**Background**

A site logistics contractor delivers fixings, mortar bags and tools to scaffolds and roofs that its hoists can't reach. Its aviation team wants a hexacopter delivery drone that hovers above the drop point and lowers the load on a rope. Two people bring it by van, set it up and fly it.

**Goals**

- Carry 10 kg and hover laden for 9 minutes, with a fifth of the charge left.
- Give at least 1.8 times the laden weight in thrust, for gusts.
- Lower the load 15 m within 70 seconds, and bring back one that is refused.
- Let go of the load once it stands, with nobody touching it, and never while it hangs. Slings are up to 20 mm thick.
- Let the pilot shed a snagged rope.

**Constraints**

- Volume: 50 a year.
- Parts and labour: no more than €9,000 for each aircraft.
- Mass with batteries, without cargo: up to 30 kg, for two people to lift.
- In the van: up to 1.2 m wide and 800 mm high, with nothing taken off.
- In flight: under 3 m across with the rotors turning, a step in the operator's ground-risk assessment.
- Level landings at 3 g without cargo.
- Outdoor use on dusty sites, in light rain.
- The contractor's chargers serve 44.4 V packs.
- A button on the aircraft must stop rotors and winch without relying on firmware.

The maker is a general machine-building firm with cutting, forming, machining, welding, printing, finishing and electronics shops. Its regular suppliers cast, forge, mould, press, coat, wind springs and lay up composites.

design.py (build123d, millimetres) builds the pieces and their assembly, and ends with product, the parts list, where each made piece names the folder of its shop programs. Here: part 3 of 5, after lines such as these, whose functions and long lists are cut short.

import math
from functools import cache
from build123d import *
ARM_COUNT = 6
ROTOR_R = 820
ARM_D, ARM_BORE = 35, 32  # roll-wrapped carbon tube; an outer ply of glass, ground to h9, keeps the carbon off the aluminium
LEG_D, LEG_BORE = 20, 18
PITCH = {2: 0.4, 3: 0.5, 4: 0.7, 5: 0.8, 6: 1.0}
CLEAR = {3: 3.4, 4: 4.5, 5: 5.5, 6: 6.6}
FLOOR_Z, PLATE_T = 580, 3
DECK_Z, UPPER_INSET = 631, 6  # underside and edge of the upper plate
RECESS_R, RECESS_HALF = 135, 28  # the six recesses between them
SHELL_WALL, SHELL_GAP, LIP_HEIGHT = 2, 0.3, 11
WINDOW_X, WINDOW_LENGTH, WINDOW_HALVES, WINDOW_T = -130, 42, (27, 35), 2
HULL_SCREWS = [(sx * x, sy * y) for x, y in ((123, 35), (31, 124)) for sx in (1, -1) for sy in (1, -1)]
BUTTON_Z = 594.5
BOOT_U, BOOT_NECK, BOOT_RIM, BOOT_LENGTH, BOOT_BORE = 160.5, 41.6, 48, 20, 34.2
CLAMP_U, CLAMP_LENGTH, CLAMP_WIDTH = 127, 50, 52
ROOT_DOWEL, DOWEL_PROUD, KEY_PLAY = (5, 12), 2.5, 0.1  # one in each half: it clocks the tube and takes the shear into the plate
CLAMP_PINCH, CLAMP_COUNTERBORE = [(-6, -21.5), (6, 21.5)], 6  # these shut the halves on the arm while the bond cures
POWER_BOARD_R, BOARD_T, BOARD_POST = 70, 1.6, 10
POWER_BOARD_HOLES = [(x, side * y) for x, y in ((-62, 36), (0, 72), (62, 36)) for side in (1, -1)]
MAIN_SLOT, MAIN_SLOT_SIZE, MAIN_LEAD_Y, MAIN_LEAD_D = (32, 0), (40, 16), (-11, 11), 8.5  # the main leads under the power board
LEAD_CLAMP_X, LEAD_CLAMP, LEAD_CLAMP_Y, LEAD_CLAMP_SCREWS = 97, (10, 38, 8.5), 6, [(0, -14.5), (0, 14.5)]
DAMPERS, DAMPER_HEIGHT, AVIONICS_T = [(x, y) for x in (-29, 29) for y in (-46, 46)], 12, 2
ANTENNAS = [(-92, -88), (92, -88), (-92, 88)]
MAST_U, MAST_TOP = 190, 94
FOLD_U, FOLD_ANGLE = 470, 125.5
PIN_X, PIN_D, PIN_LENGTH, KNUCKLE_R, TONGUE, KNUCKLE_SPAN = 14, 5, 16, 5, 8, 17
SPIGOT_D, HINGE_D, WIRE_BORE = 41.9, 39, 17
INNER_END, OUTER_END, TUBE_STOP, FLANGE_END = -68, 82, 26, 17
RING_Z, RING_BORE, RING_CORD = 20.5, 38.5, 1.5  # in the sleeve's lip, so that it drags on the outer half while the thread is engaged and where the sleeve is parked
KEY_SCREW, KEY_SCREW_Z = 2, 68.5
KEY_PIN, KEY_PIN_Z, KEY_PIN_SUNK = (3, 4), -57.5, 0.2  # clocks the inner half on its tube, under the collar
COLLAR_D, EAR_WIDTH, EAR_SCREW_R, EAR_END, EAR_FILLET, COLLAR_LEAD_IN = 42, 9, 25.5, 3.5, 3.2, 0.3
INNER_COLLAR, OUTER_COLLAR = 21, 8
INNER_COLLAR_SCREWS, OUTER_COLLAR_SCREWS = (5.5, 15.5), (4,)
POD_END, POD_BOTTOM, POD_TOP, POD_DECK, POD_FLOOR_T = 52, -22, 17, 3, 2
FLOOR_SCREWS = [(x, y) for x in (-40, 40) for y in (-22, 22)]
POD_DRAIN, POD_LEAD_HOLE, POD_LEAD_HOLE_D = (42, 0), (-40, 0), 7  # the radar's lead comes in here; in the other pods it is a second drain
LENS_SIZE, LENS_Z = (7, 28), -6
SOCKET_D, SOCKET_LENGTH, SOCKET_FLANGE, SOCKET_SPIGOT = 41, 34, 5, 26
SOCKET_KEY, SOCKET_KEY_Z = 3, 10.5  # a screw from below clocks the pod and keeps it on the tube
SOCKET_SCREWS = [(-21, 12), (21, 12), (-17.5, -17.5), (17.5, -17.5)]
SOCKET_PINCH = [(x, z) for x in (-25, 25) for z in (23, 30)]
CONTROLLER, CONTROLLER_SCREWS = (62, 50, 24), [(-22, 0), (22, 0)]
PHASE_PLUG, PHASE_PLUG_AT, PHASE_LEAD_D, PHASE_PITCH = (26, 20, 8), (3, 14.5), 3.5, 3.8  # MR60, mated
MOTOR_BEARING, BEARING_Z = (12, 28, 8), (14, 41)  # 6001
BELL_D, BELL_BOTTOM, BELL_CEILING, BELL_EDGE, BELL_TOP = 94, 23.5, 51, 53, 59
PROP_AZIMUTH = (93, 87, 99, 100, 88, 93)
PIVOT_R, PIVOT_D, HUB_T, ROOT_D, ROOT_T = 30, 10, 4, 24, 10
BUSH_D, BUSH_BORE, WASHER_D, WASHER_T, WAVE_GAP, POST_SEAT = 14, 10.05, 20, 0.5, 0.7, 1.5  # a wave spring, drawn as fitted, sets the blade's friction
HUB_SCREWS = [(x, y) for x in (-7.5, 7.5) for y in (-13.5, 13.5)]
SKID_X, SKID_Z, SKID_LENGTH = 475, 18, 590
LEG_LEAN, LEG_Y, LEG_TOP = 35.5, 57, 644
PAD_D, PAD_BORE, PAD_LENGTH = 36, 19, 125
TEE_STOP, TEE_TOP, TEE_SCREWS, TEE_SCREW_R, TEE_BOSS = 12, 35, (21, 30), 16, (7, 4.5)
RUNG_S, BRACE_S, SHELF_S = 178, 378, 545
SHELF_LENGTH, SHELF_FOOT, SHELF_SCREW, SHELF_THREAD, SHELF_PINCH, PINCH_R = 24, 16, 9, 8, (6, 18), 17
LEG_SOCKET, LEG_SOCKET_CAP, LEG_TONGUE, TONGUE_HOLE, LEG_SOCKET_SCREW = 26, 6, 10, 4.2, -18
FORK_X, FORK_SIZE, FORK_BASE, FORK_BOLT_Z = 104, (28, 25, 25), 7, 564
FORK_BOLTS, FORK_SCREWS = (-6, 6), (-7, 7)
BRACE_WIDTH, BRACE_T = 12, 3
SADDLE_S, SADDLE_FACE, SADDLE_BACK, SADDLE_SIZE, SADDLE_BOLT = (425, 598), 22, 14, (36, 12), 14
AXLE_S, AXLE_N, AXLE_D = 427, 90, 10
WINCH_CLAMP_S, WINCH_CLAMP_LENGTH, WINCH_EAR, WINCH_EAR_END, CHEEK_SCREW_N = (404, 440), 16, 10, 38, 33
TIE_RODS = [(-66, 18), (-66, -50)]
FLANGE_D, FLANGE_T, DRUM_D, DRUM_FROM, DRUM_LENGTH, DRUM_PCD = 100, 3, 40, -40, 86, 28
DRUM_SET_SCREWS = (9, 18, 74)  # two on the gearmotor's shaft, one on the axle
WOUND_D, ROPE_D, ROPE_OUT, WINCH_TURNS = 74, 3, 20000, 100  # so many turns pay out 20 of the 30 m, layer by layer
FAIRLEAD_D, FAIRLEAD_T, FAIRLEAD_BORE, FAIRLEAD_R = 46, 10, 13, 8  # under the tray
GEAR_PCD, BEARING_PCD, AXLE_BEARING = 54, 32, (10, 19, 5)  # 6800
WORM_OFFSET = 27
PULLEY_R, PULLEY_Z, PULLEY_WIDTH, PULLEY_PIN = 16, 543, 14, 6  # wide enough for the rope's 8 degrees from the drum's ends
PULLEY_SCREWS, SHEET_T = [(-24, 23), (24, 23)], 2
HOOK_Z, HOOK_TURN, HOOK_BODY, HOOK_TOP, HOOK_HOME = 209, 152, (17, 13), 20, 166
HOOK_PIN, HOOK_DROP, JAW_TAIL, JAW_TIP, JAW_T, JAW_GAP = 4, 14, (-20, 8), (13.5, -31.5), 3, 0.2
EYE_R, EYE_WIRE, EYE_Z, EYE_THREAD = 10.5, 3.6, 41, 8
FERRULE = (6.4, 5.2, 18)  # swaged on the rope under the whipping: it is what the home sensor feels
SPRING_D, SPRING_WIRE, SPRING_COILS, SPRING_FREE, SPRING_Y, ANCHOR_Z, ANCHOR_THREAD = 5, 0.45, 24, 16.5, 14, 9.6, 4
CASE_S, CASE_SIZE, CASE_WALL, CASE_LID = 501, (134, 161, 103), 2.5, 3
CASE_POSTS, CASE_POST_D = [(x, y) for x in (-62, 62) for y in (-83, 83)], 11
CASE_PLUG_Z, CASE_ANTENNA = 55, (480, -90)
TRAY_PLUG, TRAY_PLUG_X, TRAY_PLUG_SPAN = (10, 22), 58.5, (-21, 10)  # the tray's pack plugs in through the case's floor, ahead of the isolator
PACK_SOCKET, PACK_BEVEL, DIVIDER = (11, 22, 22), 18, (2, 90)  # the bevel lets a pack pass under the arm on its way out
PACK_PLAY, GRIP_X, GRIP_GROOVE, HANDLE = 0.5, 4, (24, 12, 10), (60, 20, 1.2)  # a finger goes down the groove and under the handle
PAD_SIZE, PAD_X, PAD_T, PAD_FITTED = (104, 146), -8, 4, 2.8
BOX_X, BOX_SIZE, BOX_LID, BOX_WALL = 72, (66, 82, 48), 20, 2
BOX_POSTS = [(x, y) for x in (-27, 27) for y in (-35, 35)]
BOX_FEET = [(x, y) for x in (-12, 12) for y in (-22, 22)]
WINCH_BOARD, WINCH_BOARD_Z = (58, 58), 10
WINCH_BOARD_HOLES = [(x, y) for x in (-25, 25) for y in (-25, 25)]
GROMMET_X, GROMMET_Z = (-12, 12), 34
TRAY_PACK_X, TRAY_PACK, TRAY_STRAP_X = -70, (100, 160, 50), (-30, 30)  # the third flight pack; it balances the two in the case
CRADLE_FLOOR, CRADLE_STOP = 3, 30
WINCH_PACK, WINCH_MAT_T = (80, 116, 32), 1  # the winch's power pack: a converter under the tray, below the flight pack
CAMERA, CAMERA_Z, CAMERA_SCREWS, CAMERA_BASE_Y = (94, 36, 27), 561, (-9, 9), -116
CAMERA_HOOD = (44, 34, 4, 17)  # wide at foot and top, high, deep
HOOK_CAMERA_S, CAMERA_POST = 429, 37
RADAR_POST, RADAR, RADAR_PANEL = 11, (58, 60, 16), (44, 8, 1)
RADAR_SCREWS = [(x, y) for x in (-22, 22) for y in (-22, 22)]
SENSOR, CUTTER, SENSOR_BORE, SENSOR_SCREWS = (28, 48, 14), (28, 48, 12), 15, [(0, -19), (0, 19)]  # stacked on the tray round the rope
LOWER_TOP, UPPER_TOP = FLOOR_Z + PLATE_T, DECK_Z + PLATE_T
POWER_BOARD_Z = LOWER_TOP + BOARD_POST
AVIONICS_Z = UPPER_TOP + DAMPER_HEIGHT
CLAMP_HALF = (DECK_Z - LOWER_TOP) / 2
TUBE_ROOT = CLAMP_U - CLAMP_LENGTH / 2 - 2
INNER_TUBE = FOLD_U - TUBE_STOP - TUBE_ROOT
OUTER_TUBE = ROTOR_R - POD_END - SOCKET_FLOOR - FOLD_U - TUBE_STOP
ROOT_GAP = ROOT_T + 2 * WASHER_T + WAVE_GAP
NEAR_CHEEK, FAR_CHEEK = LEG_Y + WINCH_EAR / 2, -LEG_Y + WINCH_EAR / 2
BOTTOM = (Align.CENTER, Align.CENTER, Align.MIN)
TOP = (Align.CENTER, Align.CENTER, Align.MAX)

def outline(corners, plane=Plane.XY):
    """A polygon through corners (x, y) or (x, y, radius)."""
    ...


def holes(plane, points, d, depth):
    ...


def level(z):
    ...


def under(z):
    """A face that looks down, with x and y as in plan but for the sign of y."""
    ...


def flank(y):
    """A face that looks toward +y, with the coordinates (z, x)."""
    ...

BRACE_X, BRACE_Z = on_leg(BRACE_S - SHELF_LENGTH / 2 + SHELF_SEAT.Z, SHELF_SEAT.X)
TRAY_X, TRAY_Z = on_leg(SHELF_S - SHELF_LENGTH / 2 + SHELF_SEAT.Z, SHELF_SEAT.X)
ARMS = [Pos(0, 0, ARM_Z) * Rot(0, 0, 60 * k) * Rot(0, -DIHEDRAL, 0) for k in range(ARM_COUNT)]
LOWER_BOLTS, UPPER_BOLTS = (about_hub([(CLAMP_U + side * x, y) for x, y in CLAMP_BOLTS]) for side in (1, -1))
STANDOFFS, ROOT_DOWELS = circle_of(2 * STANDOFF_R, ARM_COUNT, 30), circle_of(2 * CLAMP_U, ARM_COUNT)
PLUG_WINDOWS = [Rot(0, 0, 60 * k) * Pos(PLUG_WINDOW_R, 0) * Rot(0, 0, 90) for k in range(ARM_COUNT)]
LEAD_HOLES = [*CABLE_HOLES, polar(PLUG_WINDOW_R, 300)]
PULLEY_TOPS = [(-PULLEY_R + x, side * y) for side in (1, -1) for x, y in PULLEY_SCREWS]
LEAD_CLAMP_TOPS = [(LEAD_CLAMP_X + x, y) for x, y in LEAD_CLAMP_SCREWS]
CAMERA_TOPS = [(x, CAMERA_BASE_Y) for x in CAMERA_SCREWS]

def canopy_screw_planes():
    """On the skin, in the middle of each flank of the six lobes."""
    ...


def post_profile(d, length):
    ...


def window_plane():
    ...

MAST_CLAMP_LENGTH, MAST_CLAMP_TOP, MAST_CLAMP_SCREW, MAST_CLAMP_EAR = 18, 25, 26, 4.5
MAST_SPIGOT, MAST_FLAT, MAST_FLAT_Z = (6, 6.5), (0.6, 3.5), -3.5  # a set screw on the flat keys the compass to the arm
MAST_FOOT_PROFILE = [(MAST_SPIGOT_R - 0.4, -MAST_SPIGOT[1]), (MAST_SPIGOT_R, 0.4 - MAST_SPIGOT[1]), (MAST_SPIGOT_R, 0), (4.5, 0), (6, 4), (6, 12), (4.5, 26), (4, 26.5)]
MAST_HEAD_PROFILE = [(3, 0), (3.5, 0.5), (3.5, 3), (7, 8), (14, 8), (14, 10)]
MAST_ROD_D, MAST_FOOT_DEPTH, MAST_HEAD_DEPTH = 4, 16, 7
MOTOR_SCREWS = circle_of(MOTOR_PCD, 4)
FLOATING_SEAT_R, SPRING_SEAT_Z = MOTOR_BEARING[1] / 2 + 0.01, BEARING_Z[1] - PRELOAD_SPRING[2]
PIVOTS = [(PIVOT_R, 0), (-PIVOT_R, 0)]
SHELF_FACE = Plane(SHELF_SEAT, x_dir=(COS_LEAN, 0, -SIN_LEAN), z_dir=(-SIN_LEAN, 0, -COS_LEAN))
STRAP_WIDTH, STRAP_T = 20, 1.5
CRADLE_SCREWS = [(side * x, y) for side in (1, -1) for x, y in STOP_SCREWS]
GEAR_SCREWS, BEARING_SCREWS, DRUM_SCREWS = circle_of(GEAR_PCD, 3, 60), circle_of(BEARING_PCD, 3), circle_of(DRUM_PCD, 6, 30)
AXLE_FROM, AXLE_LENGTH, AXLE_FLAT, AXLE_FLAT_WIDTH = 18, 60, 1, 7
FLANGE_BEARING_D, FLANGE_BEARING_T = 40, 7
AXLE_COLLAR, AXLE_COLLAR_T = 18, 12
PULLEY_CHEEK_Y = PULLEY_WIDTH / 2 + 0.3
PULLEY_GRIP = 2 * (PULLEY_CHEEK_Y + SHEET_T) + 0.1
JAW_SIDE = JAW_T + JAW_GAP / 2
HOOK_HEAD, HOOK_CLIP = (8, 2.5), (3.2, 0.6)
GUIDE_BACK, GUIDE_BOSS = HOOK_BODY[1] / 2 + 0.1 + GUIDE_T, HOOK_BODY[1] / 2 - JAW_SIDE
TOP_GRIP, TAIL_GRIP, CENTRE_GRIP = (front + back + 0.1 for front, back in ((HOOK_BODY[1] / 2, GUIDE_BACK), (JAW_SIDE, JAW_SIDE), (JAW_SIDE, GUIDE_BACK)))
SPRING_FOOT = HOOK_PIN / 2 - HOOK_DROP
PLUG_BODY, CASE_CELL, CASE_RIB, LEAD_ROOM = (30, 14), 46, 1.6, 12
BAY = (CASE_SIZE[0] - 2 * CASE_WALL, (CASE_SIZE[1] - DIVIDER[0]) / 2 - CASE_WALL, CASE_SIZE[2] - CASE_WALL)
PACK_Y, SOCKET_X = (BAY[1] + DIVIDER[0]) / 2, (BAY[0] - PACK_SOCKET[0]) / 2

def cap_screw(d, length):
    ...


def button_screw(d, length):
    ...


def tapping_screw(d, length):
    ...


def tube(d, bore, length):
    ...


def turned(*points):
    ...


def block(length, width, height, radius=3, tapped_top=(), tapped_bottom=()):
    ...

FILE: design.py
def grommet(length, width, wall):
    """Lines a round or oblong hole in the wall under z = 0."""
    with BuildPart() as liner:
        for z, height, grow, mode in ((0, 1.5, 3, Mode.ADD), (-wall, wall, 0, Mode.ADD), (-wall - 1.5, 1.5, 3, Mode.ADD), (-wall - 1.5, wall + 3, -3, Mode.SUBTRACT)):
            with BuildSketch(level(z)):
                if length > width:
                    SlotOverall(length + grow, width + grow)
                else:
                    Circle((width + grow) / 2)
            extrude(amount=height, mode=mode)
    return liner.part


def safety_button():
    return turned((0, 3), (5, 3), (5, 2.2), (7.5, 2.2), (8.5, 1.2), (8.5, 0), (5, 0), (5, -16), (0, -16))


def gnss_puck():
    with BuildPart() as puck:
        with BuildSketch(Plane.XZ):
            with BuildLine():
                Polyline((0, 16), (0, 0), (24, 0), (31, 5), (31, 8))
                ThreePointArc((31, 8), (17, 14), (0, 16))
            make_face()
        revolve(axis=Axis.Z)
    return puck.part


def antenna(elbow, knee, whip):
    """SMA stud above z = 0; the whip leaves the knee at that angle toward +x."""
    with BuildPart() as part:
        Cylinder(3, 9, align=BOTTOM)
        Cylinder(5, knee, align=TOP)
        with Locations((0, 0, -knee)):
            Sphere(5.6)
        with Locations(Pos(0, 0, -knee) * Rot(0, -elbow, 0)):
            Cone(3.2, 4.6, whip, align=TOP)
    return part.part


def camera():
    """Lens between two lamps; its back lies on z = 0."""
    width, height, depth = CAMERA
    with BuildPart() as unit:
        with BuildSketch():
            RectangleRounded(width, height, 15)
        extrude(amount=depth)
        chamfer(unit.edges().group_by(Axis.Z)[-1], 4)
        foot, top, rise, deep = CAMERA_HOOD
        for y, wide, long in ((height / 2, foot, deep + rise), (height / 2 + rise, top, deep - rise)):
            with BuildSketch(flank(y)):
                with Locations(((depth - 3) / 2, 0)):
                    Rectangle(long, wide)
        loft()
        holes(level(depth), [(-29, 0), (29, 0)], 15.2, 2)
        with Locations((0, 0, depth)):
            Cylinder(7, 9, align=BOTTOM)
        holes(level(depth + 9), [(0, 0)], 9, 1)
        holes(under(0), [(x, 0) for x in CAMERA_SCREWS], 3, 7)
    return unit.part


def radar_post():
    with BuildPart() as post:
        with BuildSketch():
            RegularPolygon(2.5, 6, major_radius=False)
        extrude(amount=RADAR_POST)
        Cylinder(1.5, 7, align=TOP)
        holes(level(RADAR_POST), [(0, 0)], 3, 7)
    return post.part


def radar():
    with BuildPart() as unit:
        add(block(*RADAR, 4, RADAR_SCREWS))
        for side in (1, -1):
            with Locations((0, side * RADAR[1] / 2, RADAR[2] / 2)):
                Box(RADAR_PANEL[0], 2 * RADAR_PANEL[2], RADAR_PANEL[1], mode=Mode.SUBTRACT)
    return unit.part


def rope_unit(length, width, height):
    """The home sensor or the cutter: the rope runs clear through its bore."""
    with BuildPart() as unit:
        add(block(length, width, height, 4))
        holes(level(height), SENSOR_SCREWS, CLEAR[3], height)
        holes(level(height), [(0, 0)], SENSOR_BORE, height)
    return unit.part


GEAR_CASE, MOTOR_CAN, OUTPUT_LENGTH = (84, 32), (60, -112, -52), 36


def gearmotor_case():
    """Its face lies on z = 0; the worm and the can run along -x."""
    can_d, can_end, can_start = MOTOR_CAN
    worm = Plane.YZ.offset(can_start).shift_origin((can_start, -WORM_OFFSET, -can_d / 2 - 1))
    with BuildPart() as case:
        Cylinder(GEAR_CASE[0] / 2, GEAR_CASE[1], align=TOP)
        fillet(case.edges().group_by(Axis.Z)[0], 5)
        add(Pos(0, 0, 8 - GEAR_CASE[1]) * tube(GEAR_CASE[0] + 2, GEAR_CASE[0] - 1.5, 1), mode=Mode.SUBTRACT)  # the cover's seam
        with PolarLocations(GEAR_CASE[0] / 2, 4, 35):
            Cylinder(4.5, GEAR_CASE[1] - 6, align=TOP)
        Cylinder(10, 2.5, align=BOTTOM)
        with Locations(worm):
            Cylinder(15, 85, align=BOTTOM)
            Cylinder(can_d / 2, 6, align=BOTTOM)
        holes(level(2.5), [(0, 0)], AXLE_D + 0.1, 22.5)
        holes(level(0), GEAR_SCREWS, 5, 10)
    return case.part


def gearmotor_can():
    can_d, can_end, can_start = MOTOR_CAN
    with BuildPart() as can:
        with Locations(Plane.YZ.offset(can_start).shift_origin((can_start, -WORM_OFFSET, -can_d / 2 - 1))):
            Cylinder(can_d / 2, can_start - can_end, align=TOP)
        fillet(can.edges().group_by(Axis.X)[0], 2)
    return can.part


def gearmotor_shaft():
    with BuildPart() as shaft:
        with Locations((0, 0, -20)):
            Cylinder(AXLE_D / 2, 20 + OUTPUT_LENGTH, align=BOTTOM)
        with Locations((AXLE_D - AXLE_FLAT, 0, OUTPUT_LENGTH)):
            Box(AXLE_D, AXLE_D, 22, align=TOP, mode=Mode.SUBTRACT)
    return shaft.part


def thumb_screw():
    return turned((0, -7), (2, -7), (2, 0), (3.5, 0), (3.5, 14), (2.8, 15), (0, 15))


def lid_screw():
    return turned((0, -10), (2, -10), (2, 0), (7.6, 0), (8, 0.4), (8, 3.1), (7.6, 3.5), (0, 3.5))


def wound_rope():
    turns = int(DRUM_LENGTH / ROPE_D) - 4
    pitch, crest = (DRUM_LENGTH - 0.2) / turns, WOUND_D / 2
    with BuildPart() as coil:
        with BuildSketch(Plane.XZ):
            with BuildLine():
                for k in range(turns):
                    z = 0.1 + k * pitch
                    ThreePointArc((crest - 1.2, z), (crest, z + pitch / 2), (crest - 1.2, z + pitch))
                Polyline((crest - 1.2, DRUM_LENGTH - 0.1), (DRUM_D / 2, DRUM_LENGTH - 0.1), (DRUM_D / 2, 0.1), (crest - 1.2, 0.1))
            make_face()
        revolve(axis=Axis.Z)
    return coil.part


KNOT_LENGTH = 26


def rope_knot():
    """z = 0 is the wire of the eye that it is tied to."""
    loop = (EYE_WIRE + ROPE_D) / 2 + 0.3
    with BuildPart() as knot:
        Torus(loop, ROPE_D / 2, rotation=(0, 90, 0))
        with Locations((0, 0, loop)):
            Cylinder(3.9, KNOT_LENGTH - loop, align=BOTTOM)
        with Locations(*[(0, 0, loop + 3 + 3.1 * k) for k in range(7)]):
            Torus(4, ROPE_D / 2)
        add(Pos(0, 0, KNOT_LENGTH - FERRULE[2]) * tube(*FERRULE), mode=Mode.SUBTRACT)
    return knot.part


def eye_bolt():
    neck = EYE_Z - HOOK_TOP - EYE_R
    with BuildPart() as bolt:
        Cylinder(2.5, EYE_THREAD, align=TOP)
        Cone(6, 3.5, neck, align=BOTTOM)
        with Locations((0, 0, EYE_Z - HOOK_TOP)):
            Torus(EYE_R, EYE_WIRE / 2, rotation=(90, 0, 0))
    return bolt.part


def spring_anchor():
    """A post with a neck for the spring's hook; z = 0 is the face that it is screwed to."""
    neck = SPRING_Y - HOOK_BODY[1] / 2
    return turned((0, -3.5), (1.5, -3.5), (1.5, 0), (HOOK_PIN / 2, 0), (HOOK_PIN / 2, neck - 3), (1.5, neck - 2.8), (1.5, neck + 0.6), (2, neck + 0.6), (2, neck + 1.8), (0, neck + 1.8))


PACK_NOSE, PACK_TAIL = BAY[0] / 2 - LEAD_ROOM - PACK_PLAY / 2, PACK_PLAY / 2 - BAY[0] / 2
PACK_WIDTH, PACK_HEIGHT = BAY[1] - 2 * PACK_PLAY, BAY[2] - PAD_FITTED


def flight_pack():
    """Slides down into the case; the plug on its nose meets a socket on the floor.
    Its twelve pouch cells of 6 x 84 x 108 stand side by side under the groove, in a shell of 1.5; the BMS is in the nose."""
    mouth, floor, deep = GRIP_GROOVE
    groove = [(GRIP_X + mouth / 2, PACK_HEIGHT), (GRIP_X + floor / 2, PACK_HEIGHT - deep), (GRIP_X - floor / 2, PACK_HEIGHT - deep), (GRIP_X - mouth / 2, PACK_HEIGHT)]
    with BuildPart() as pack:
        side = [(PACK_TAIL, 0, 5), (PACK_NOSE, 0), (PACK_NOSE, PACK_HEIGHT - PACK_BEVEL), (PACK_NOSE - PACK_BEVEL, PACK_HEIGHT), *groove, (PACK_TAIL, PACK_HEIGHT, 5)]
        extrude(outline(side, Plane.XZ), PACK_WIDTH / 2, both=True)
        with Locations((PACK_NOSE, 0, PACK_SOCKET[2])):
            Box(LEAD_ROOM, PACK_SOCKET[1] + 10, 2 * PACK_SOCKET[2], align=(Align.MIN, Align.CENTER, Align.MIN))
    return pack.part


def tray_pack():
    """Two stacks of six pouch cells of 7.7 x 48 x 146 in a shell of 1.5; the BMS is in the rear end."""
    with BuildPart() as pack:
        with BuildSketch(Plane.XZ):
            RectangleRounded(TRAY_PACK[0], TRAY_PACK[2], 3, align=(Align.CENTER, Align.MIN))
        extrude(amount=TRAY_PACK[1] / 2, both=True)
    return pack.part


def tray_plug():
    """Plug and socket, mated; the socket's flange lies on the case's floor."""
    low, high = TRAY_PLUG_SPAN
    with BuildPart() as plug:
        add(Pos(0, 0, low) * block(*TRAY_PLUG, high - low, 2))
        with Locations(level(CASE_WALL)):
            Box(TRAY_PLUG[0] + 1.5, TRAY_PLUG[1] + 8, 2, align=BOTTOM)
    return plug.part


def battery_plug():
    """A flanged plug in the case's wall, which lies under z = 0."""
    with BuildPart() as plug:
        Box(PLUG_BODY[0] + 8, PLUG_BODY[1] + 5, 2, align=BOTTOM)
        with Locations((0, 0, PLUG_LENGTH)):
            Box(*PLUG_BODY, PLUG_LENGTH + CASE_WALL + PACK_SOCKET[0], align=TOP)
    return plug.part


PLUG_LENGTH, WINCH_PLUG, WINCH_PLUG_S = 20, (16, 8, 32), 560

def strap(width, low, high):
    """Round a pack and the plate that it lies on, between those heights."""
    with BuildPart() as band:
        with BuildSketch(Plane.YZ):
            with Locations((0, (low + high) / 2)):
                RectangleRounded(width + 2 * STRAP_T, high - low + 2 * STRAP_T, STRAP_T)
                Rectangle(width, high - low, mode=Mode.SUBTRACT)
        extrude(amount=STRAP_WIDTH / 2, both=True)
    return band.part


def cable_tie():
    """Round a leg tube and the plug that lies on its +y side."""
    with BuildPart() as tie:
        with BuildSketch():
            for grow, mode in ((1, Mode.ADD), (0, Mode.SUBTRACT)):
                Circle(LEG_D / 2 + grow, mode=mode)
                with Locations((0, (LEG_D / 2 + WINCH_PLUG[1]) / 2 + grow / 2)):
                    Rectangle(WINCH_PLUG[0] + 2 * grow, LEG_D / 2 + WINCH_PLUG[1] + grow, mode=mode)
        extrude(amount=4)
    return tie.part


def dowel(d, length):
    return turned((0, length), *post_profile(d, length), (0, 0))


# ---------------------------------------------------------------- Places

def each(frames, *places):
    return [frame * place for frame in frames for place in places]


def spots(plane, points=((0, 0),)):
    return [plane.location * Pos(*p) for p in points]


def facing(origin, x, z):
    return Plane(origin, x_dir=x, z_dir=z).location


def up(z):
    return Pos(0, 0, z)


def below(z, points):
    """Screws that go in upward at these places in plan."""
    return spots(under(z), [(x, -y) for x, y in points])


HALF_TURN, OVER = Rot(0, 0, 180), Rot(180, 0, 0)
ALONG_ARM = facing((0, 0, 0), (0, 1, 0), (1, 0, 0))
ROOT_CLAMPS = each([Rot(0, 0, 60 * k) * Pos(CLAMP_U, 0, LOWER_TOP + CLAMP_HALF) for k in range(ARM_COUNT)], Location(), Rot(0, 180, 0))
HINGES = each(ARMS, Pos(FOLD_U, 0, 0) * ALONG_ARM)
INNER_COLLARS = each(HINGES, up(INNER_END) * Rot(0, 0, -90))
OUTER_COLLARS = each(HINGES, up(OUTER_END - OUTER_COLLAR) * Rot(0, 0, -90))
PODS = each(ARMS, Pos(ROTOR_R, 0, 0))
SOCKETS = each(PODS, facing((-POD_END, 0, 0), (0, -1, 0), (-1, 0, 0)))
ROTORS = [pod * Rot(0, 0, turn) for pod, turn in zip(PODS, PROP_AZIMUTH)]
HUB_TOP = BELL_TOP + HUB_T
BLADES = each(ROTORS, *[Rot(0, 0, turn) * Pos(PIVOT_R, 0, HUB_TOP + WASHER_T + ROOT_T / 2) for turn in (0, 180)])
POD_UNDERSIDE = POD_BOTTOM - POD_FLOOR_T
RADAR_PLATE_Z = POD_UNDERSIDE - RADAR_POST - SHEET_T
MAST = ARMS[0] * Pos(MAST_U, 0, 0)
MAST_ROD_FOOT = MAST_CLAMP_TOP + MAST_FOOT_PROFILE[-1][1] - MAST_FOOT_DEPTH

LEGS = [Rot(0, 0, turn) * Pos(SKID_X, 0, SKID_Z) * Rot(0, -LEG_LEAN, 0) for turn in (0, 180)]  # the case's leg, the winch's leg
LEG_TUBES = each(LEGS, Pos(0, LEG_Y, 0), Pos(0, -LEG_Y, 0))
ALONG_SKID = facing((0, 0, 0), (1, 0, 0), (0, 1, 0))
TEES = [leg * place for leg, x in zip(LEGS, (-1, 1)) for place in (*[facing((0, y, 0), (x, 0, 0), (0, 0, 1)) for y in (LEG_Y, -LEG_Y)],
                                                                   *[facing((0, y, RUNG_S), (x, 0, 0), (0, -y, 0)) for y in (LEG_Y, -LEG_Y)])]
SHELF_CLAMPS = each(LEG_TUBES, *[up(s - SHELF_LENGTH / 2) for s in (BRACE_S, SHELF_S)])
LEG_SOCKETS = each(LEG_TUBES, up(LEG_TOP))
FORKS = [Pos(x * FORK_X, x * y * LEG_Y, FLOOR_Z) * Rot(0, 0, 0 if x * y > 0 else 180) for x in (1, -1) for y in (1, -1)]
SADDLES = each(LEG_TUBES[:2], *[facing((0, 0, s), (0, -1, 0), (0, 0, 1)) for s in SADDLE_S])
CASE_PLATE = LEGS[0] * facing((SADDLE_FACE, 0, CASE_S), (0, 0, 1), (1, 0, 0))
CASE = CASE_PLATE * up(PLATE_T)
PACKS = each([CASE], *spots(level(CASE_WALL), [(0, -PACK_Y), (0, PACK_Y)]))
CASE_PLUG = CASE * facing((CASE_SIZE[0] / 2, 0, CASE_PLUG_Z), (0, 1, 0), (1, 0, 0))
CASE_WHIP = LEGS[0] * facing((SADDLE_FACE, CASE_ANTENNA[1], CASE_ANTENNA[0]), (0, 0, -1), (1, 0, 0))
HOOK_CAMERA = LEGS[0] * facing((SADDLE_FACE - CAMERA_POST, 0, HOOK_CAMERA_S), (0, 1, 0), (-1, 0, 0))
FRONT_CAMERA = facing((0, -RECESS_R, CAMERA_Z), (1, 0, 0), (0, -1, 0))
BUTTON = facing((0, -RECESS_R, BUTTON_Z), (1, 0, 0), (0, -1, 0))
WINCH_CLAMPS = each(LEG_TUBES[2:], *[up(s) for s in WINCH_CLAMP_S])
WINCH = LEGS[1] * facing((AXLE_N, 0, AXLE_S), (0, 0, 1), (0, 1, 0))
DRUM = WINCH * up(DRUM_FROM)
COLLAR_Z = AXLE_FROM + AXLE_LENGTH - AXLE_COLLAR_T
PULLEY = facing((-PULLEY_R, 0, PULLEY_Z), (1, 0, 0), (0, -1, 0))
PULLEY_HEAD = PULLEY * up(PULLEY_CHEEK_Y + SHEET_T)
WINCH_PLUG_AT = LEG_TUBES[3] * up(WINCH_PLUG_S)
CRADLE = Pos(TRAY_PACK_X, 0, TRAY_Z)
UNDER_TRAY = CRADLE * up(-PLATE_T) * OVER
BOX = Pos(BOX_X, 0, TRAY_Z)
BOX_LID_TOP = BOX_SIZE[2] + BOX_LID
GROMMETS = each([BOX], *spots(flank(BOX_SIZE[1] / 2), [(GROMMET_Z, x) for x in GROMMET_X]), *spots(Plane.YZ.offset(BOX_SIZE[0] / 2), [(0, GROMMET_Z)]))
RADIO, RADIO_X, STROBE_X = (26, 32, 13), 60, -124

HOOK = Pos(0, 0, HOOK_Z) * Rot(0, 0, HOOK_TURN)
HOOK_SIDES = [HOOK, HOOK * HALF_TURN]
TAIL_Z = JAW_TAIL[1] - HOOK_DROP
TOP_PIN = HOOK * flank(HOOK_BODY[1] / 2).location
JAW_PINS = each([HOOK], *spots(flank(JAW_SIDE), [(-HOOK_DROP, 0), (TAIL_Z, JAW_TAIL[0]), (TAIL_Z, -JAW_TAIL[0])]))
CUTTER_Z = TRAY_Z + SENSOR[2]
CONTROLLER_TOP = POD_BOTTOM + CONTROLLER[2]
SPRING = HOOK * Pos(0, -SPRING_Y, SPRING_FOOT)

AT = {
    # Hub
    "Lower plate": [up(FLOOR_Z)],
    "Upper plate": [up(DECK_Z)],
    "Root clamp": ROOT_CLAMPS,
    "Root pinch screw": each(ROOT_CLAMPS, *below(CLAMP_COUNTERBORE - CLAMP_HALF, CLAMP_PINCH)),
    "Root dowel": each(ROOT_CLAMPS, up(-CLAMP_HALF - DOWEL_PROUD)),
    "Root bolt": spots(level(UPPER_TOP), UPPER_BOLTS) + below(FLOOR_Z, LOWER_BOLTS),
    "Plate screw, thread lock": spots(level(UPPER_TOP), LOWER_BOLTS) + below(FLOOR_Z, UPPER_BOLTS),
    "Plate grommet": spots(level(LOWER_TOP), LEAD_HOLES),
    "Window grommet": each(PLUG_WINDOWS, up(UPPER_TOP)),
    "Lead grommet": [Pos(*MAIN_SLOT, LOWER_TOP) * Rot(0, 0, 90)],
    "Lead clamp": each([Pos(LEAD_CLAMP_X, 0, FLOOR_Z - LEAD_CLAMP[2])], Location(), OVER),
    "Lead clamp screw": spots(level(LOWER_TOP), LEAD_CLAMP_TOPS),
    "Lead clamp nut": below(FLOOR_Z - 2 * LEAD_CLAMP[2], LEAD_CLAMP_TOPS),
    "Hub standoff": spots(level(LOWER_TOP), STANDOFFS),
    "Standoff screw": below(FLOOR_Z, STANDOFFS + POWER_BOARD_HOLES) + spots(level(UPPER_TOP), STANDOFFS),
    "Board post": spots(level(LOWER_TOP), POWER_BOARD_HOLES),
    "Power board": [up(POWER_BOARD_Z)],
    "Board screw": spots(level(POWER_BOARD_Z + BOARD_T), POWER_BOARD_HOLES),
    "Hull": [up(FLOOR_Z)],
    "Hull screw": below(FLOOR_Z, HULL_SCREWS),
    "Safety button": [BUTTON],
    "Button nut": [BUTTON * up(-SHELL_WALL) * OVER],
    "Canopy": [Location()],
    "Canopy screw": [plane.location for plane in canopy_screw_planes()],
    "Window": [window_plane().offset(-WINDOW_T).location],
    "Strobe lamp": [Pos(STROBE_X, 0, UPPER_TOP)],
    "Damper": spots(level(UPPER_TOP), DAMPERS),
    "Avionics tray": [up(AVIONICS_Z)],
    "Flight controller": [up(AVIONICS_Z + AVIONICS_T)],
    "Receiver": [Pos(-RADIO_X, 0, UPPER_TOP)],
    "Telemetry radio": [Pos(RADIO_X, 0, UPPER_TOP)],
    "Straight antenna": spots(level(FLOOR_Z), ANTENNAS[:2]),
    "Slanted antenna": [Pos(*ANTENNAS[2], FLOOR_Z) * HALF_TURN],
    "Video antenna": [CASE_WHIP],
    "Antenna nut": spots(level(LOWER_TOP), ANTENNAS) + [CASE_WHIP * up(PLATE_T)],
    "Camera bracket": [Pos(0, -RECESS_R, FLOOR_Z)],
    "Bracket screw": spots(level(LOWER_TOP), CAMERA_TOPS),
    "Bracket nut": below(FLOOR_Z - SHEET_T, CAMERA_TOPS),
    "Lamp camera": [FRONT_CAMERA, HOOK_CAMERA],
    "Camera screw": each([FRONT_CAMERA], *below(-SHEET_T, [(x, 0) for x in CAMERA_SCREWS])),
    "Camera lamp": each([FRONT_CAMERA, HOOK_CAMERA], *spots(level(CAMERA[2] - 2), [(-29, 0), (29, 0)])),
    "Mast saddle": [MAST * ALONG_ARM],
    "Mast cap": [MAST * ALONG_ARM * HALF_TURN],
    "Mast screw": each([MAST], *spots(level(MAST_CLAMP_EAR), [(0, MAST_CLAMP_SCREW), (0, -MAST_CLAMP_SCREW)])),
    "Mast foot": [MAST * up(MAST_CLAMP_TOP)],
    "Mast set screw, thread lock": [MAST * facing((MAST_SPIGOT[0] / 2 - MAST_FLAT[0] + 6, 0, MAST_CLAMP_TOP + MAST_FLAT_Z), (0, 1, 0), (1, 0, 0))],
    "Mast rod": [MAST * up(MAST_ROD_FOOT)],
    "Mast head": [MAST * up(MAST_TOP - MAST_HEAD_DEPTH)],
    "GNSS puck": [MAST * up(MAST_TOP - MAST_HEAD_DEPTH + MAST_HEAD_PROFILE[-1][1])],
    # Arms
    "Root boot": each(ARMS, Pos(BOOT_U, 0, 0) * ALONG_ARM),
    "Inner arm tube": each(ARMS, Pos(TUBE_ROOT, 0, 0) * ALONG_ARM),
    "Inner hinge": HINGES,
    "Inner collar": INNER_COLLARS,
    "Inner collar screw": each(INNER_COLLARS, *spots(flank(EAR_WIDTH / 2), [(z, EAR_SCREW_R) for z in INNER_COLLAR_SCREWS])),
    "Key pin": each(HINGES, *spots(flank(HINGE_D / 2 - KEY_PIN_SUNK - KEY_PIN[1]), [(KEY_PIN_Z, 0)])),
    "Hinge pin": each(HINGES, *spots(flank(-PIN_LENGTH / 2), [(0, PIN_X)])),
    "Outer hinge": HINGES,
    "Sleeve O-ring": each(HINGES, up(RING_Z)),
    "Lock sleeve": HINGES,
    "Outer collar": OUTER_COLLARS,
    "Outer collar screw": each(OUTER_COLLARS, *spots(flank(EAR_WIDTH / 2), [(z, EAR_SCREW_R) for z in OUTER_COLLAR_SCREWS])),
    "Key screw, thread lock": each(HINGES, *[facing((side * HINGE_D / 2, 0, KEY_SCREW_Z), (0, 0, 1), (side, 0, 0)) for side in (1, -1)]),
    "Outer arm tube": each(HINGES, up(TUBE_STOP)),
    # Pods
    "Pod socket": SOCKETS,
    "Socket screw, thread lock": each(SOCKETS, *spots(level(SOCKET_FLANGE), SOCKET_SCREWS)),
    "Socket pinch screw": each(SOCKETS, *spots(flank(EAR_WIDTH / 2), [(z, x) for x, z in SOCKET_PINCH])),
    "Pod key screw, thread lock": each(SOCKETS, *spots(Plane.XZ.offset(SOCKET_D / 2), [(0, SOCKET_KEY_Z)])),
    "Pod housing": PODS,
    "Pod floor": each(PODS, up(POD_UNDERSIDE)),
    "Floor screw": each(PODS[:1], *below(RADAR_PLATE_Z, FLOOR_SCREWS)) + each(PODS[1:], *below(POD_UNDERSIDE, FLOOR_SCREWS)),
    "Speed controller": each(PODS, up(POD_BOTTOM)),
    "Phase plug": each(PODS, Pos(*PHASE_PLUG_AT, CONTROLLER_TOP)),
    "Supply plug": PODS,
    "Controller screw": each(PODS, *below(POD_UNDERSIDE, CONTROLLER_SCREWS)),
    "Red lens": each(PODS[:4], facing((POD_END - 2.5, 0, LENS_Z), (0, 0, 1), (1, 0, 0))),
    "White lens": each(PODS[4:], facing((POD_END - 2.5, 0, LENS_Z), (0, 0, 1), (1, 0, 0))),
    "Navigation lamp": each(PODS, facing((POD_END - 2.5, 0, LENS_Z), (0, 0, 1), (-1, 0, 0))),
    "Radar post": each(PODS[:1], *below(POD_UNDERSIDE, FLOOR_SCREWS)),
    "Radar plate": [PODS[0] * up(RADAR_PLATE_Z)],
    "Radar grommet": each(PODS[:1], Pos(*POD_LEAD_HOLE, POD_BOTTOM), Pos(*POD_LEAD_HOLE, RADAR_PLATE_Z + SHEET_T)),
    "Radar altimeter": [PODS[0] * up(RADAR_PLATE_Z - RADAR[2])],
    "Radar screw": each(PODS[:1], *spots(level(RADAR_PLATE_Z + SHEET_T), RADAR_SCREWS)),
    # Motors and propellers
    "Motor base": PODS,
    "Motor screw, thread lock": each(PODS, *below(POD_TOP - POD_DECK, MOTOR_SCREWS)),
    "Stator": PODS,
    "Motor bearing outer ring": each(PODS, *[up(z) for z in BEARING_Z]),
    "Motor bearing inner ring": each(PODS, *[up(z) for z in BEARING_Z]),
    "Bearing wave spring": each(PODS, up(SPRING_SEAT_Z)),
    "Bearing spacer": each(PODS, up(BEARING_Z[0] + MOTOR_BEARING[2])),
    "Motor shaft": ROTORS,
    "Shaft washer": each(PODS, up(BEARING_Z[0]) * OVER),
    "Shaft screw, thread lock": each(PODS, up(BEARING_Z[0] - 1.2) * OVER),
    "Motor bell": ROTORS,
    "Magnet ring": ROTORS,
    "Propeller hub": each(ROTORS, up(BELL_TOP)),
    "Hub screw, thread lock": each(ROTORS, *spots(level(HUB_TOP), HUB_SCREWS)),
    "Blade washer": each(BLADES, up(-ROOT_T / 2 - WASHER_T), up(ROOT_T / 2)),
    "Blade wave washer": each(BLADES, up(ROOT_T / 2 + WASHER_T)),
    "Blade bush": each(BLADES, up(-ROOT_T / 2)),
    "Blade CCW": [b for k, b in enumerate(BLADES) if k // 2 % 2 == 0],
    "Blade CW": [b for k, b in enumerate(BLADES) if k // 2 % 2 == 1],
    "Propeller cap": each(ROTORS, up(HUB_TOP + ROOT_GAP)),
    "Pivot screw, thread lock": each(ROTORS, *spots(level(HUB_TOP + ROOT_GAP + HUB_T), PIVOTS)),
    # Landing gear
    "Leg tube": each(LEG_TUBES, up(TEE_STOP)),
    "Skid tube": each(LEGS, ALONG_SKID * up(-SKID_LENGTH / 2)),
    "Rung tube": each(LEGS, up(RUNG_S) * ALONG_SKID * up(TEE_STOP - LEG_Y)),
    "Skid pad": each(LEGS, *[turn * ALONG_SKID * up(SKID_LENGTH / 2 - PAD_LENGTH) for turn in (Location(), HALF_TURN)]),
    "Tee": TEES,
    "Tee screw": each(TEES, *spots(flank(EAR_WIDTH / 2), [(z, TEE_SCREW_R) for z in TEE_SCREWS])),
    "Shelf clamp": SHELF_CLAMPS,
    "Shelf pinch screw": each(SHELF_CLAMPS, *spots(flank(EAR_WIDTH / 2), [(z, PINCH_R) for z in SHELF_PINCH])),
    "Shelf screw": each(SHELF_CLAMPS, SHELF_FACE.offset(PLATE_T).location),
    "Brace": [Pos(0, y, BRACE_Z - BRACE_T) for y in (LEG_Y, -LEG_Y)],
    "Tray": [up(TRAY_Z - PLATE_T)],
    "Leg socket": LEG_SOCKETS,
    "Leg socket screw": each(LEG_SOCKETS, *spots(flank(LEG_TONGUE / 2), [(LEG_SOCKET_SCREW, x) for x in (-PINCH_R, PINCH_R)])),
    "Leg fork": FORKS,
    "Fork screw, thread lock": each(FORKS, *spots(level(PLATE_T), [(x, 0) for x in FORK_SCREWS])),
    "Fork bolt": each(FORKS, *spots(flank(FORK_SIZE[1] / 2), [(FORK_BOLT_Z - FLOOR_Z, x) for x in FORK_BOLTS])),
    # Flight battery
    "Saddle": SADDLES,
    "Saddle cap": each(SADDLES, HALF_TURN),
    "Saddle bolt": each(SADDLES, *spots(flank(SADDLE_FACE + PLATE_T), [(0, -SADDLE_BOLT), (0, SADDLE_BOLT)])),
    "Case plate": [CASE_PLATE],
    "Battery case": [CASE],
    "Case screw": each([CASE_PLATE], *below(0, CASE_POSTS)),
    "Case insert": each([CASE], *spots(level(CASE_SIZE[2]), CASE_POSTS)),
    "Flight battery": PACKS,
    "Pack handle": each(PACKS, Pos(GRIP_X, 0, PACK_HEIGHT)),
    "Pack socket": each(PACKS, Pos(SOCKET_X, 0, 0)),
    "Battery pad": [CASE * up(CASE_SIZE[2] - PAD_T)],
    "Battery lid": [CASE * up(CASE_SIZE[2])],
    "Lid screw": each([CASE], *spots(level(CASE_SIZE[2] + CASE_LID), CASE_POSTS)),
    "Battery plug": [CASE_PLUG],
    "Pack cradle": [CRADLE],
    "Tray battery": [CRADLE * up(CRADLE_FLOOR)],
    "Cradle strap": each([CRADLE], *[Pos(x, 0, 0) for x in TRAY_STRAP_X]),
    "Tray plug": [CASE * Pos(TRAY_PLUG_X, 0, 0)],
    "Camera post": each([HOOK_CAMERA], *below(0, [(x, 0) for x in CAMERA_SCREWS])),
    "Camera bolt": each([HOOK_CAMERA], *below(-CAMERA_POST - PLATE_T, [(x, 0) for x in CAMERA_SCREWS])),
    # Winch
    "Winch clamp": WINCH_CLAMPS,
    "Winch pinch screw": each(WINCH_CLAMPS, *spots(flank(WINCH_EAR / 2), [(0, PINCH_R)])),
    "Cheek screw": each(WINCH_CLAMPS, *spots(flank(WINCH_EAR / 2 + PLATE_T), [(0, CHEEK_SCREW_N)])),
    "Bearing cheek": [WINCH * up(NEAR_CHEEK)],
    "Motor cheek": [WINCH * up(FAR_CHEEK)],
    "Tie rod": each([WINCH], *spots(level(FAR_CHEEK + PLATE_T), TIE_RODS)),
    "Tie rod screw": each([WINCH], *below(FAR_CHEEK, TIE_RODS), *spots(level(NEAR_CHEEK + PLATE_T), TIE_RODS)),
    "Winch gear case": [WINCH * up(FAR_CHEEK)],
    "Winch motor can": [WINCH * up(FAR_CHEEK)],
    "Winch output shaft": [WINCH * up(FAR_CHEEK)],
    "Gearmotor screw, thread lock": each([WINCH], *spots(level(FAR_CHEEK + PLATE_T), GEAR_SCREWS)),
    "Drum core": [DRUM],
    "Drum flange": each([DRUM], up(-FLANGE_T), up(DRUM_LENGTH)),
    "Flange screw": each([DRUM], *below(-FLANGE_T, DRUM_SCREWS), *spots(level(DRUM_LENGTH + FLANGE_T), DRUM_SCREWS)),
    "Drum set screw, thread lock": each([DRUM], *spots(Plane.YZ.offset(AXLE_D / 2 - AXLE_FLAT + 12), [(0, z) for z in DRUM_SET_SCREWS])),
    "Drum axle": [WINCH * up(AXLE_FROM)],
    "Bearing flange": [WINCH * up(NEAR_CHEEK - FLANGE_BEARING_T)],
    "Bearing flange screw": each([WINCH], *spots(level(NEAR_CHEEK + PLATE_T), BEARING_SCREWS)),
    "Axle bearing outer ring": [WINCH * up(NEAR_CHEEK - AXLE_BEARING[2])],
    "Axle bearing inner ring": [WINCH * up(NEAR_CHEEK - AXLE_BEARING[2])],
    "Axle collar": [WINCH * up(COLLAR_Z)],
    "Thumb screw": each([WINCH], *spots(Plane.YZ.offset(AXLE_D / 2 - AXLE_FLAT + 7), [(0, COLLAR_Z + AXLE_COLLAR_T / 2)])),
    "Rope": [DRUM],
    "Pulley bracket": [Pos(-PULLEY_R, 0, FLOOR_Z) * turn * Pos(0, PULLEY_CHEEK_Y, 0) for turn in (Location(), HALF_TURN)],
    "Pulley screw": spots(level(LOWER_TOP), PULLEY_TOPS),
    "Pulley nut": below(FLOOR_Z - SHEET_T, PULLEY_TOPS),
    "Pulley": [PULLEY],
    "Pulley pin": [PULLEY_HEAD],
    "Pulley clip": [PULLEY_HEAD * up(-PULLEY_GRIP - 0.75)],
    "Fairlead": [up(TRAY_Z - PLATE_T - FAIRLEAD_T)],
    "Hook home sensor": [up(TRAY_Z)],
    "Rope cutter": [up(CUTTER_Z)],
    "Sensor screw": spots(level(CUTTER_Z + CUTTER[2]), SENSOR_SCREWS),
    "Pack stop": each([UNDER_TRAY], Location(), HALF_TURN),
    "Pack stop screw": each([CRADLE], *spots(level(CRADLE_FLOOR), CRADLE_SCREWS)),
    "Converter mat": [UNDER_TRAY],
    "Winch converter": [UNDER_TRAY * up(WINCH_MAT_T)],
    "Converter strap": [UNDER_TRAY],
    "Winch plug": [WINCH_PLUG_AT * Pos(0, (LEG_D + WINCH_PLUG[1]) / 2, 0)],
    "Cable tie": [WINCH_PLUG_AT * up(14)],
    "Driver box": [BOX],
    "Box screw": each([BOX], *below(-PLATE_T, BOX_FEET)),
    "Winch board": [BOX * up(WINCH_BOARD_Z)],
    "Winch board screw": each([BOX], *spots(level(WINCH_BOARD_Z + BOARD_T), WINCH_BOARD_HOLES)),
    "Grommet": GROMMETS,
    "Driver lid": [BOX * up(BOX_LID_TOP) * OVER],
    "Box lid screw": each([BOX], *spots(level(BOX_SIZE[2] + 3), BOX_POSTS)),
    # Hook
    "Hook body": [HOOK],
    "Eye bolt, thread lock": [HOOK * up(HOOK_TOP)],
    "Rope knot": [HOOK * up(EYE_Z + EYE_R)],
    "Rope ferrule": [HOOK * up(EYE_Z + EYE_R + KNOT_LENGTH - FERRULE[2])],
    "Hook link": each(HOOK_SIDES, facing((0, -JAW_GAP / 2, 0), (JAW_TAIL[0], 0, TAIL_Z), (0, -1, 0))),
    "Hook jaw": each(HOOK_SIDES, up(-HOOK_DROP) * Plane.XZ.location),
    "Hook guide": [HOOK * facing((0, -GUIDE_BACK, -HOOK_DROP), (-1, 0, 0), (0, 1, 0))],
    "Hook pin": [TOP_PIN],
    "Centre pin": JAW_PINS[:1],
    "Tail pin": JAW_PINS[1:],
    "Hook clip": [pin * up(-grip - HOOK_CLIP[1] - 0.05) for pin, grip in zip([TOP_PIN, *JAW_PINS], (TOP_GRIP, CENTRE_GRIP, TAIL_GRIP, TAIL_GRIP))],
    "Spring anchor": each([HOOK], *spots(Plane.XZ.offset(HOOK_BODY[1] / 2), [(0, ANCHOR_Z)])),
    "Hook spring": [SPRING],
}

CAP, BUTTON_HEADED, TAPPING = "ISO4762", "ISO7380", "TAPPING"
SCREWS = {
    "Root bolt": (CAP, 4, 40), "Plate screw, thread lock": (BUTTON_HEADED, 4, 10), "Lead clamp screw": (BUTTON_HEADED, 3, 25),
    "Root pinch screw": (CAP, 3, 25), "Standoff screw": (BUTTON_HEADED, 3, 8), "Board screw": (BUTTON_HEADED, 3, 6), "Hull screw": (TAPPING, 2.9, 9.5), "Canopy screw": (TAPPING, 2.9, 9.5),
    "Bracket screw": (CAP, 3, 10), "Camera screw": (BUTTON_HEADED, 3, 8), "Mast screw": (CAP, 3, 10),
    "Inner collar screw": (CAP, 3, 10), "Outer collar screw": (CAP, 3, 10), "Key screw, thread lock": (CAP, KEY_SCREW, 3), "Pod key screw, thread lock": (BUTTON_HEADED, SOCKET_KEY, 5),
    "Socket screw, thread lock": (CAP, 3, 10), "Socket pinch screw": (CAP, 3, 10), "Floor screw": (BUTTON_HEADED, 3, 8), "Controller screw": (BUTTON_HEADED, 3, 8), "Radar screw": (BUTTON_HEADED, 3, 8),
    "Motor screw, thread lock": (BUTTON_HEADED, 4, 10), "Shaft screw, thread lock": (BUTTON_HEADED, 5, 12), "Hub screw, thread lock": (CAP, 3, 10), "Pivot screw, thread lock": (BUTTON_HEADED, 5, 16),
    "Tee screw": (TAPPING, 2.9, 13), "Shelf pinch screw": (CAP, 3, 10), "Shelf screw": (BUTTON_HEADED, 4, 10), "Leg socket screw": (CAP, 3, 10), "Fork screw, thread lock": (BUTTON_HEADED, 4, 10), "Fork bolt": (CAP, 4, 25),
    "Saddle bolt": (CAP, 3, 35), "Case screw": (TAPPING, 4.2, 16), "Camera bolt": (CAP, 3, 45),
    "Winch pinch screw": (CAP, 3, 14), "Cheek screw": (BUTTON_HEADED, 4, 10), "Tie rod screw": (BUTTON_HEADED, 4, 10), "Gearmotor screw, thread lock": (BUTTON_HEADED, 5, 12),
    "Flange screw": (BUTTON_HEADED, 3, 10), "Bearing flange screw": (BUTTON_HEADED, 3, 8), "Pulley screw": (BUTTON_HEADED, 4, 12), "Sensor screw": (CAP, 3, 35),
    "Pack stop screw": (TAPPING, 2.9, 13), "Box screw": (TAPPING, 2.9, 9.5), "Winch board screw": (TAPPING, 2.9, 9.5), "Box lid screw": (TAPPING, 2.9, 9.5),
}


def placed(name, piece=None):
    """All copies of a piece; screws are built from their line in SCREWS."""
    if piece is None:
        kind, d, length = SCREWS[name]
        piece = {CAP: cap_screw, BUTTON_HEADED: button_screw, TAPPING: tapping_screw}[kind](d, length)
    return [place * piece for place in AT[name]]


# ---------------------------------------------------------------- Pieces

AL, AL_HARD, AL_SHEET = "aluminium 6061-T6", "aluminium 7075-T6", "aluminium 5052-H32"
BLACK, CARBON, NYLON = "#2b2c2e anodised aluminium", "#303234 plastic", "#262728 plastic"
MADE = {
    (AL, BLACK): ["Tray", "Case plate", "Bearing cheek", "Motor cheek", "Drum flange", "Fairlead",
                  "Root clamp", "Mast saddle", "Mast cap", "Mast foot", "Mast head", "Lock sleeve", "Inner collar", "Outer collar", "Pod socket", "Pod housing",
                  "Motor base", "Motor bell", "Shelf clamp", "Leg socket", "Winch clamp", "Drum core", "Bearing flange", "Camera post"],
    (AL, "aluminium"): ["Leg fork", "Saddle", "Saddle cap", "Tie rod", "Bearing spacer", "Hook body"],
    (AL, "#b01820 anodised aluminium"): ["Hub standoff", "Board post"],
    (AL, "#2f6fe0 anodised aluminium"): ["Axle collar"],
    (AL_HARD, BLACK): ["Lower plate", "Upper plate", "Inner hinge", "Outer hinge", "Propeller hub", "Propeller cap"],
    (AL_HARD, "aluminium"): ["Hook jaw", "Hook guide"],
    (AL_SHEET, BLACK): ["Avionics tray", "Battery lid", "Pod floor", "Radar plate", "Camera bracket"],
    (AL_SHEET, "aluminium"): ["Brace", "Pulley bracket", "Hook link"],
    ("stainless steel 303", "stainless steel"): ["Motor shaft", "Drum axle", "Pulley pin"],
    ("brass C360", "brass"): ["Hook pin", "Centre pin", "Tail pin"],
    ("stainless steel 304", "stainless steel"): ["Hook spring"],
    ("acetal (POM)", "white plastic"): ["Pulley"],
    ("PA12", "#0b2fd0 paint"): ["Canopy"],
    ("PA12", NYLON): ["Hull", "Tee", "Battery case", "Pack stop", "Pack cradle", "Lead clamp"],
    ("PA12", "#e2e0dc plastic"): ["Driver box", "Driver lid"],
    ("PA6-GF30", "#77797e plastic"): ["Blade CCW", "Blade CW"],
    ("rubber EPDM", "#303234 rubber"): ["Root boot"],
    ("foam", "#3a3b3a foam"): ["Skid pad", "Battery pad"],
    ("acrylic", "white plastic"): ["Window", "White lens"],
    ("acrylic", "#d0302c plastic"): ["Red lens"],
    ("FR4", "green plastic"): ["Power board", "Winch board"],
}


def tapped_list(points, d, z_from, z_to, male=False, pitch=None):
    return [{"male": male, "d": d, "pitch": pitch or PITCH[d], "from": [x, y, z_from], "to": [x, y, z_to]} for x, y in points]


def unit(name, finish, grams, material=None, **more):
    return {"bought": name, "finish": finish, "grams": grams, **({"material": material} if material else {}), **more}


def carbon_tube(d, bore, length, note=""):
    return unit(f"roll-wrapped carbon fibre tube {d} x {bore} x {length:g}, outer ply of glass ground to h9{note}", CARBON, round(math.pi / 4 * (d * d - bore * bore) * length * 0.00155), "carbon fibre")


AXIS = [(0, 0)]
MOTOR = "frameless outrunner motor 8120, 36 slots, 42 poles, 100 rpm/V, 44.4 V 2400 W, sensorless"
GEARMOTOR = "DC motor 18 V 100 W with self-locking worm gear 50:1, 6 N m at 80 rpm, with Hall encoder and suppressor"
CONTROLLER_NAME = "potted brushless speed controller 12S 80 A with hardware enable to its gate drivers, keyed XT60 and signal plugs on 60 mm leads, and MR60 plug"
FLIGHT_CELLS = "lithium-polymer battery 12S in a hard shell, 44.4 V 7 Ah 311 Wh, 30 mOhm, 105 A, 180 A for 10 s, with BMS protection, fuse, thermistor"
FLIGHT_PACK = f"plug-in {FLIGHT_CELLS} and webbing handle"
LAMP_CAMERA = "FPV camera 5 V 2.5 W with two LED lamps"
SMA = tapped_list(AXIS, 6, 9, 0, True, 0.75)  # an SMA stud and its nut are 1/4-36 UNS
BOUGHT = {
    "Pulley nut": {"bought": "ISO10511 M4"}, "Bracket nut": {"bought": "ISO10511 M3"}, "Lead clamp nut": {"bought": "ISO10511 M3"},
    "Button nut": {"bought": "ISO4035 M10x0.75"}, "Antenna nut": {"bought": "ISO4035 M6x0.75"},
    "Hinge pin": unit(f"stainless coiled spring pin ISO 8750 {PIN_D} x {PIN_LENGTH}", "stainless steel", 1.7, "stainless spring steel 301"),
    "Root dowel": {"bought": "ISO2338 {}x{}".format(*ROOT_DOWEL)}, "Key pin": {"bought": "ISO2338 {}x{}".format(*KEY_PIN)},
    "Sleeve O-ring": {"bought": f"ORING {RING_BORE}x{RING_CORD}"}, "Case insert": {"bought": "INSERT M4x8"},
    "Mast set screw, thread lock": {"bought": "ISO4026 M3x6"},
    "Blade wave washer": unit(f"wave spring washer {PIVOT_D + 0.5} x {WASHER_D} x 0.3, 1.7 free, 110 N at {WAVE_GAP}", "steel", 0.5, "stainless spring steel 301"),
    "Lid screw": unit("knurled thumb screw DIN 653 M4 x 10", NYLON, 7, "steel", threads=tapped_list(AXIS, 4, 0, -10, True)),
    "Bearing wave spring": unit("wave spring washer for a 28 mm bearing, 3.3 free, 65 N at 2", "steel", 0.8, "spring steel"),
    "Blade bush": unit(f"sintered bronze bush {PIVOT_D} x {BUSH_D} x {ROOT_T}", "brass", 5, "sintered bronze"),

    "Drum set screw, thread lock": {"bought": "ISO4026 M5x12"}, "Pulley clip": {"bought": "DIN6799 5"}, "Hook clip": {"bought": f"DIN6799 {HOOK_CLIP[0]}"},
    "Motor bearing outer ring": {"bought": "BEARING 6001"}, "Motor bearing inner ring": {"bought": "BEARING 6001"},
    "Axle bearing outer ring": {"bought": "BEARING 6800"}, "Axle bearing inner ring": {"bought": "BEARING 6800"},
    "Shaft washer": unit("large washer DIN 9021 M5, stainless", "stainless steel", 1.5, "stainless steel 304"),
    "Blade washer": unit(f"PTFE thrust washer {PIVOT_D} x {WASHER_D} x {WASHER_T}", "white plastic", 0.25, "PTFE"),
    "Inner arm tube": carbon_tube(ARM_D, ARM_BORE, INNER_TUBE, ", cross-drilled"), "Outer arm tube": carbon_tube(ARM_D, ARM_BORE, OUTER_TUBE, ", cross-drilled"),
    "Leg tube": carbon_tube(LEG_D, LEG_BORE, LEG_TOP - TEE_STOP), "Skid tube": carbon_tube(LEG_D, LEG_BORE, SKID_LENGTH), "Rung tube": carbon_tube(LEG_D, LEG_BORE, 2 * (LEG_Y - TEE_STOP)),
    "Mast rod": unit(f"carbon fibre rod {MAST_ROD_D} mm", CARBON, 1.2, "carbon fibre"),
    "Stator": unit(MOTOR, "copper", 370, "steel"), "Magnet ring": unit(MOTOR, "steel", 185, "steel"),
    "Speed controller": unit(CONTROLLER_NAME, NYLON, 130, threads=tapped_list(CONTROLLER_SCREWS, 3, 0, 7)),
    "Phase plug": unit(CONTROLLER_NAME, "#e8b820 plastic", 9), "Supply plug": unit(CONTROLLER_NAME, "#e8b820 plastic", 14),
    "Navigation lamp": unit("LED navigation lamp 5 V 1 W", "white plastic", 4),
    "Strobe lamp": unit("LED strobe lamp 5 V 1 W", "white plastic", 10),
    "Safety button": unit("sealed latching push button 10 mm, stop switch", NYLON, 8, threads=tapped_list(AXIS, 10, 0, -16, True, 0.75)),
    "Damper": unit("silicone vibration damper ball 14 x 12", "#3050a0 rubber", 2, "silicone"),
    "Flight controller": unit("flight controller 5 V 3 W with IMU, barometer and two supply inputs", "#d86a18 plastic", 75),
    "Receiver": unit("2.4 GHz control and video receiver 5 V 2 W with two S.BUS outputs", NYLON, 20), "Telemetry radio": unit("920 MHz telemetry radio 5 V 1 W", NYLON, 20),
    "Straight antenna": unit("whip antenna 2.4 GHz, SMA bulkhead", NYLON, 11, threads=SMA), "Slanted antenna": unit("swivel whip antenna 920 MHz, SMA bulkhead", NYLON, 15, threads=SMA),
    "Video antenna": unit("swivel whip antenna 2.4 GHz, SMA bulkhead", NYLON, 13, threads=SMA),
    "GNSS puck": unit("GNSS receiver and compass 5 V 0.5 W", NYLON, 48),
    "Lamp camera": unit(LAMP_CAMERA, NYLON, 62, threads=tapped_list([(x, 0) for x in CAMERA_SCREWS], 3, 0, 7)), "Camera lamp": unit(LAMP_CAMERA, "white plastic", 2),
    "Radar altimeter": unit("radar altimeter 24 GHz 5 V 2 W", NYLON, 85, threads=tapped_list(RADAR_SCREWS, 3, RADAR[2], RADAR[2] - 7)),
    "Radar post": unit(f"male-female hexagon standoff M3 x {RADAR_POST}", "stainless steel", 2, "stainless steel 303",
                       threads=tapped_list(AXIS, 3, 0, -7, True) + tapped_list(AXIS, 3, RADAR_POST, RADAR_POST - 7)),
    "Flight battery": unit(FLIGHT_PACK, "#50555a plastic", 1750), "Pack handle": unit(FLIGHT_PACK, "black fabric", 2, "fabric"),
    "Tray battery": unit(f"flat {FLIGHT_CELLS} and 8 AWG leads", "#cfd0d4 plastic", 1750),
    "Tray plug": unit("keyed, shrouded anti-spark plug and panel socket with 6 mm contacts, 90 A, 180 A for 10 s", "#e8b820 plastic", 20),
    "Cradle strap": unit("hook-and-loop strap 20 x 500 mm with a buckle", "black fabric", 13, "fabric"),
    "Pack socket": unit("keyed two-pole blade socket, 90 A, 180 A for 10 s", "#e8b820 plastic", 12),
    "Battery plug": unit("anti-spark plug and panel socket with 8 mm contacts, 150 A, 330 A for 10 s", NYLON, 45),
    "Winch converter": unit("potted DC converter 36 to 60 V in, 18 V 15 A out, with keyed input socket", BLACK, 450),
    "Converter mat": unit("self-adhesive silicone anti-slip mat 1 mm", "black rubber", 11, "silicone"),
    "Converter strap": unit("hook-and-loop battery strap 20 mm", "black fabric", 10, "fabric"),
    "Winch plug": unit("XT60 plug and socket, 60 A", "#e8b820 plastic", 7), "Cable tie": unit("nylon cable tie 4 mm", NYLON, 1, "PA6", flexible=True),
    "Grommet": unit("rubber grommet 14 x 11", "black rubber", 1, "rubber EPDM"), "Plate grommet": unit("rubber grommet 15 x 12", "black rubber", 1, "rubber EPDM"),
    "Lead grommet": unit("oblong rubber grommet 40 x 16", "black rubber", 2, "rubber EPDM"), "Window grommet": unit("oblong rubber grommet 62 x 24", "black rubber", 3, "rubber EPDM"),
    "Radar grommet": unit("rubber grommet 7 x 4", "black rubber", 0.3, "rubber EPDM"),
    "Rope ferrule": unit("zinc-plated steel swage ferrule 6.4 x 18", "zinc steel", 1.5, "steel"),
    "Winch gear case": unit(GEARMOTOR, "aluminium", 560, "aluminium A380", threads=tapped_list(GEAR_SCREWS, 5, 0, -10)),
    "Winch motor can": unit(GEARMOTOR, "#2b2c2e paint", 720, "steel"), "Winch output shaft": unit(GEARMOTOR, "steel", 33, "steel"),
    "Thumb screw": unit("aluminium thumb screw M4 x 7", "#2f6fe0 anodised aluminium", 2, AL, threads=tapped_list(AXIS, 4, 0, -7, True)),
    "Hook home sensor": unit("inductive ring sensor 15 mm bore, 5 to 30 V, NPN", NYLON, 30),
    "Rope cutter": unit("electric line cutter for rope to 4 mm, spring blade with release coil 5 V 3 W", NYLON, 35),
    "Rope": unit("polyethylene braid rope 3 mm x 30 m, 8 kN", "#1c86e8 plastic", 150, "fabric"), "Rope knot": unit("eye splice in 3 mm braid rope", "#1c86e8 plastic", 2, "fabric"),
    "Eye bolt, thread lock": unit("stainless eye bolt M5", "stainless steel", 9, "stainless steel 304", threads=tapped_list(AXIS, 5, 0, -EYE_THREAD, True)),
    "Spring anchor": unit("stainless spring anchor post M3", "stainless steel", 0.8, "stainless steel 303", threads=tapped_list(AXIS, 3, 0, -3.5, True)),
}
BRIGHT_SCREWS = ("Inner collar screw", "Outer collar screw", "Key screw, thread lock", "Hub screw, thread lock", "Pivot screw, thread lock", "Shelf pinch screw", "Tie rod screw", "Saddle bolt",
                 "Canopy screw", "Mast screw", "Socket pinch screw", "Tee screw", "Winch pinch screw", "Radar screw", "Case screw")


def piece_list():
    pieces = {name: {"folder": "lamp_lens" if name.endswith("lens") else name.lower().replace(" ", "_"), "material": material, "finish": finish}
              for (material, finish), names in MADE.items() for name in names}
    screws = {name: {"bought": f"{kind} {'' if kind == TAPPING else 'M'}{d}x{length}"} for name, (kind, d, length) in SCREWS.items()}
    for name in BRIGHT_SCREWS:
        screws[name]["finish"] = "stainless steel"
    return {**pieces, **screws, **BOUGHT}


# ---------------------------------------------------------------- Bodies, joints and joins

ARM_NUMBERS = range(ARM_COUNT)


def copies(name, *numbers):
    return [f"{name}-{n}" for n in numbers or range(1, len(AT[name]) + 1)]


def share(k, *names, of=ARM_COUNT):
    """The copies of these pieces that belong to the k-th arm, or to the k-th of so many like units."""
    return [f"{name}-{k * (len(AT[name]) // of) + n + 1}" for name in names for n in range(len(AT[name]) // of)]


def one(k, name):
    return f"{name}-{k + 1}"


def point(frame, *p):
    return [round(v, 3) for v in (frame * Pos(*p)).position]
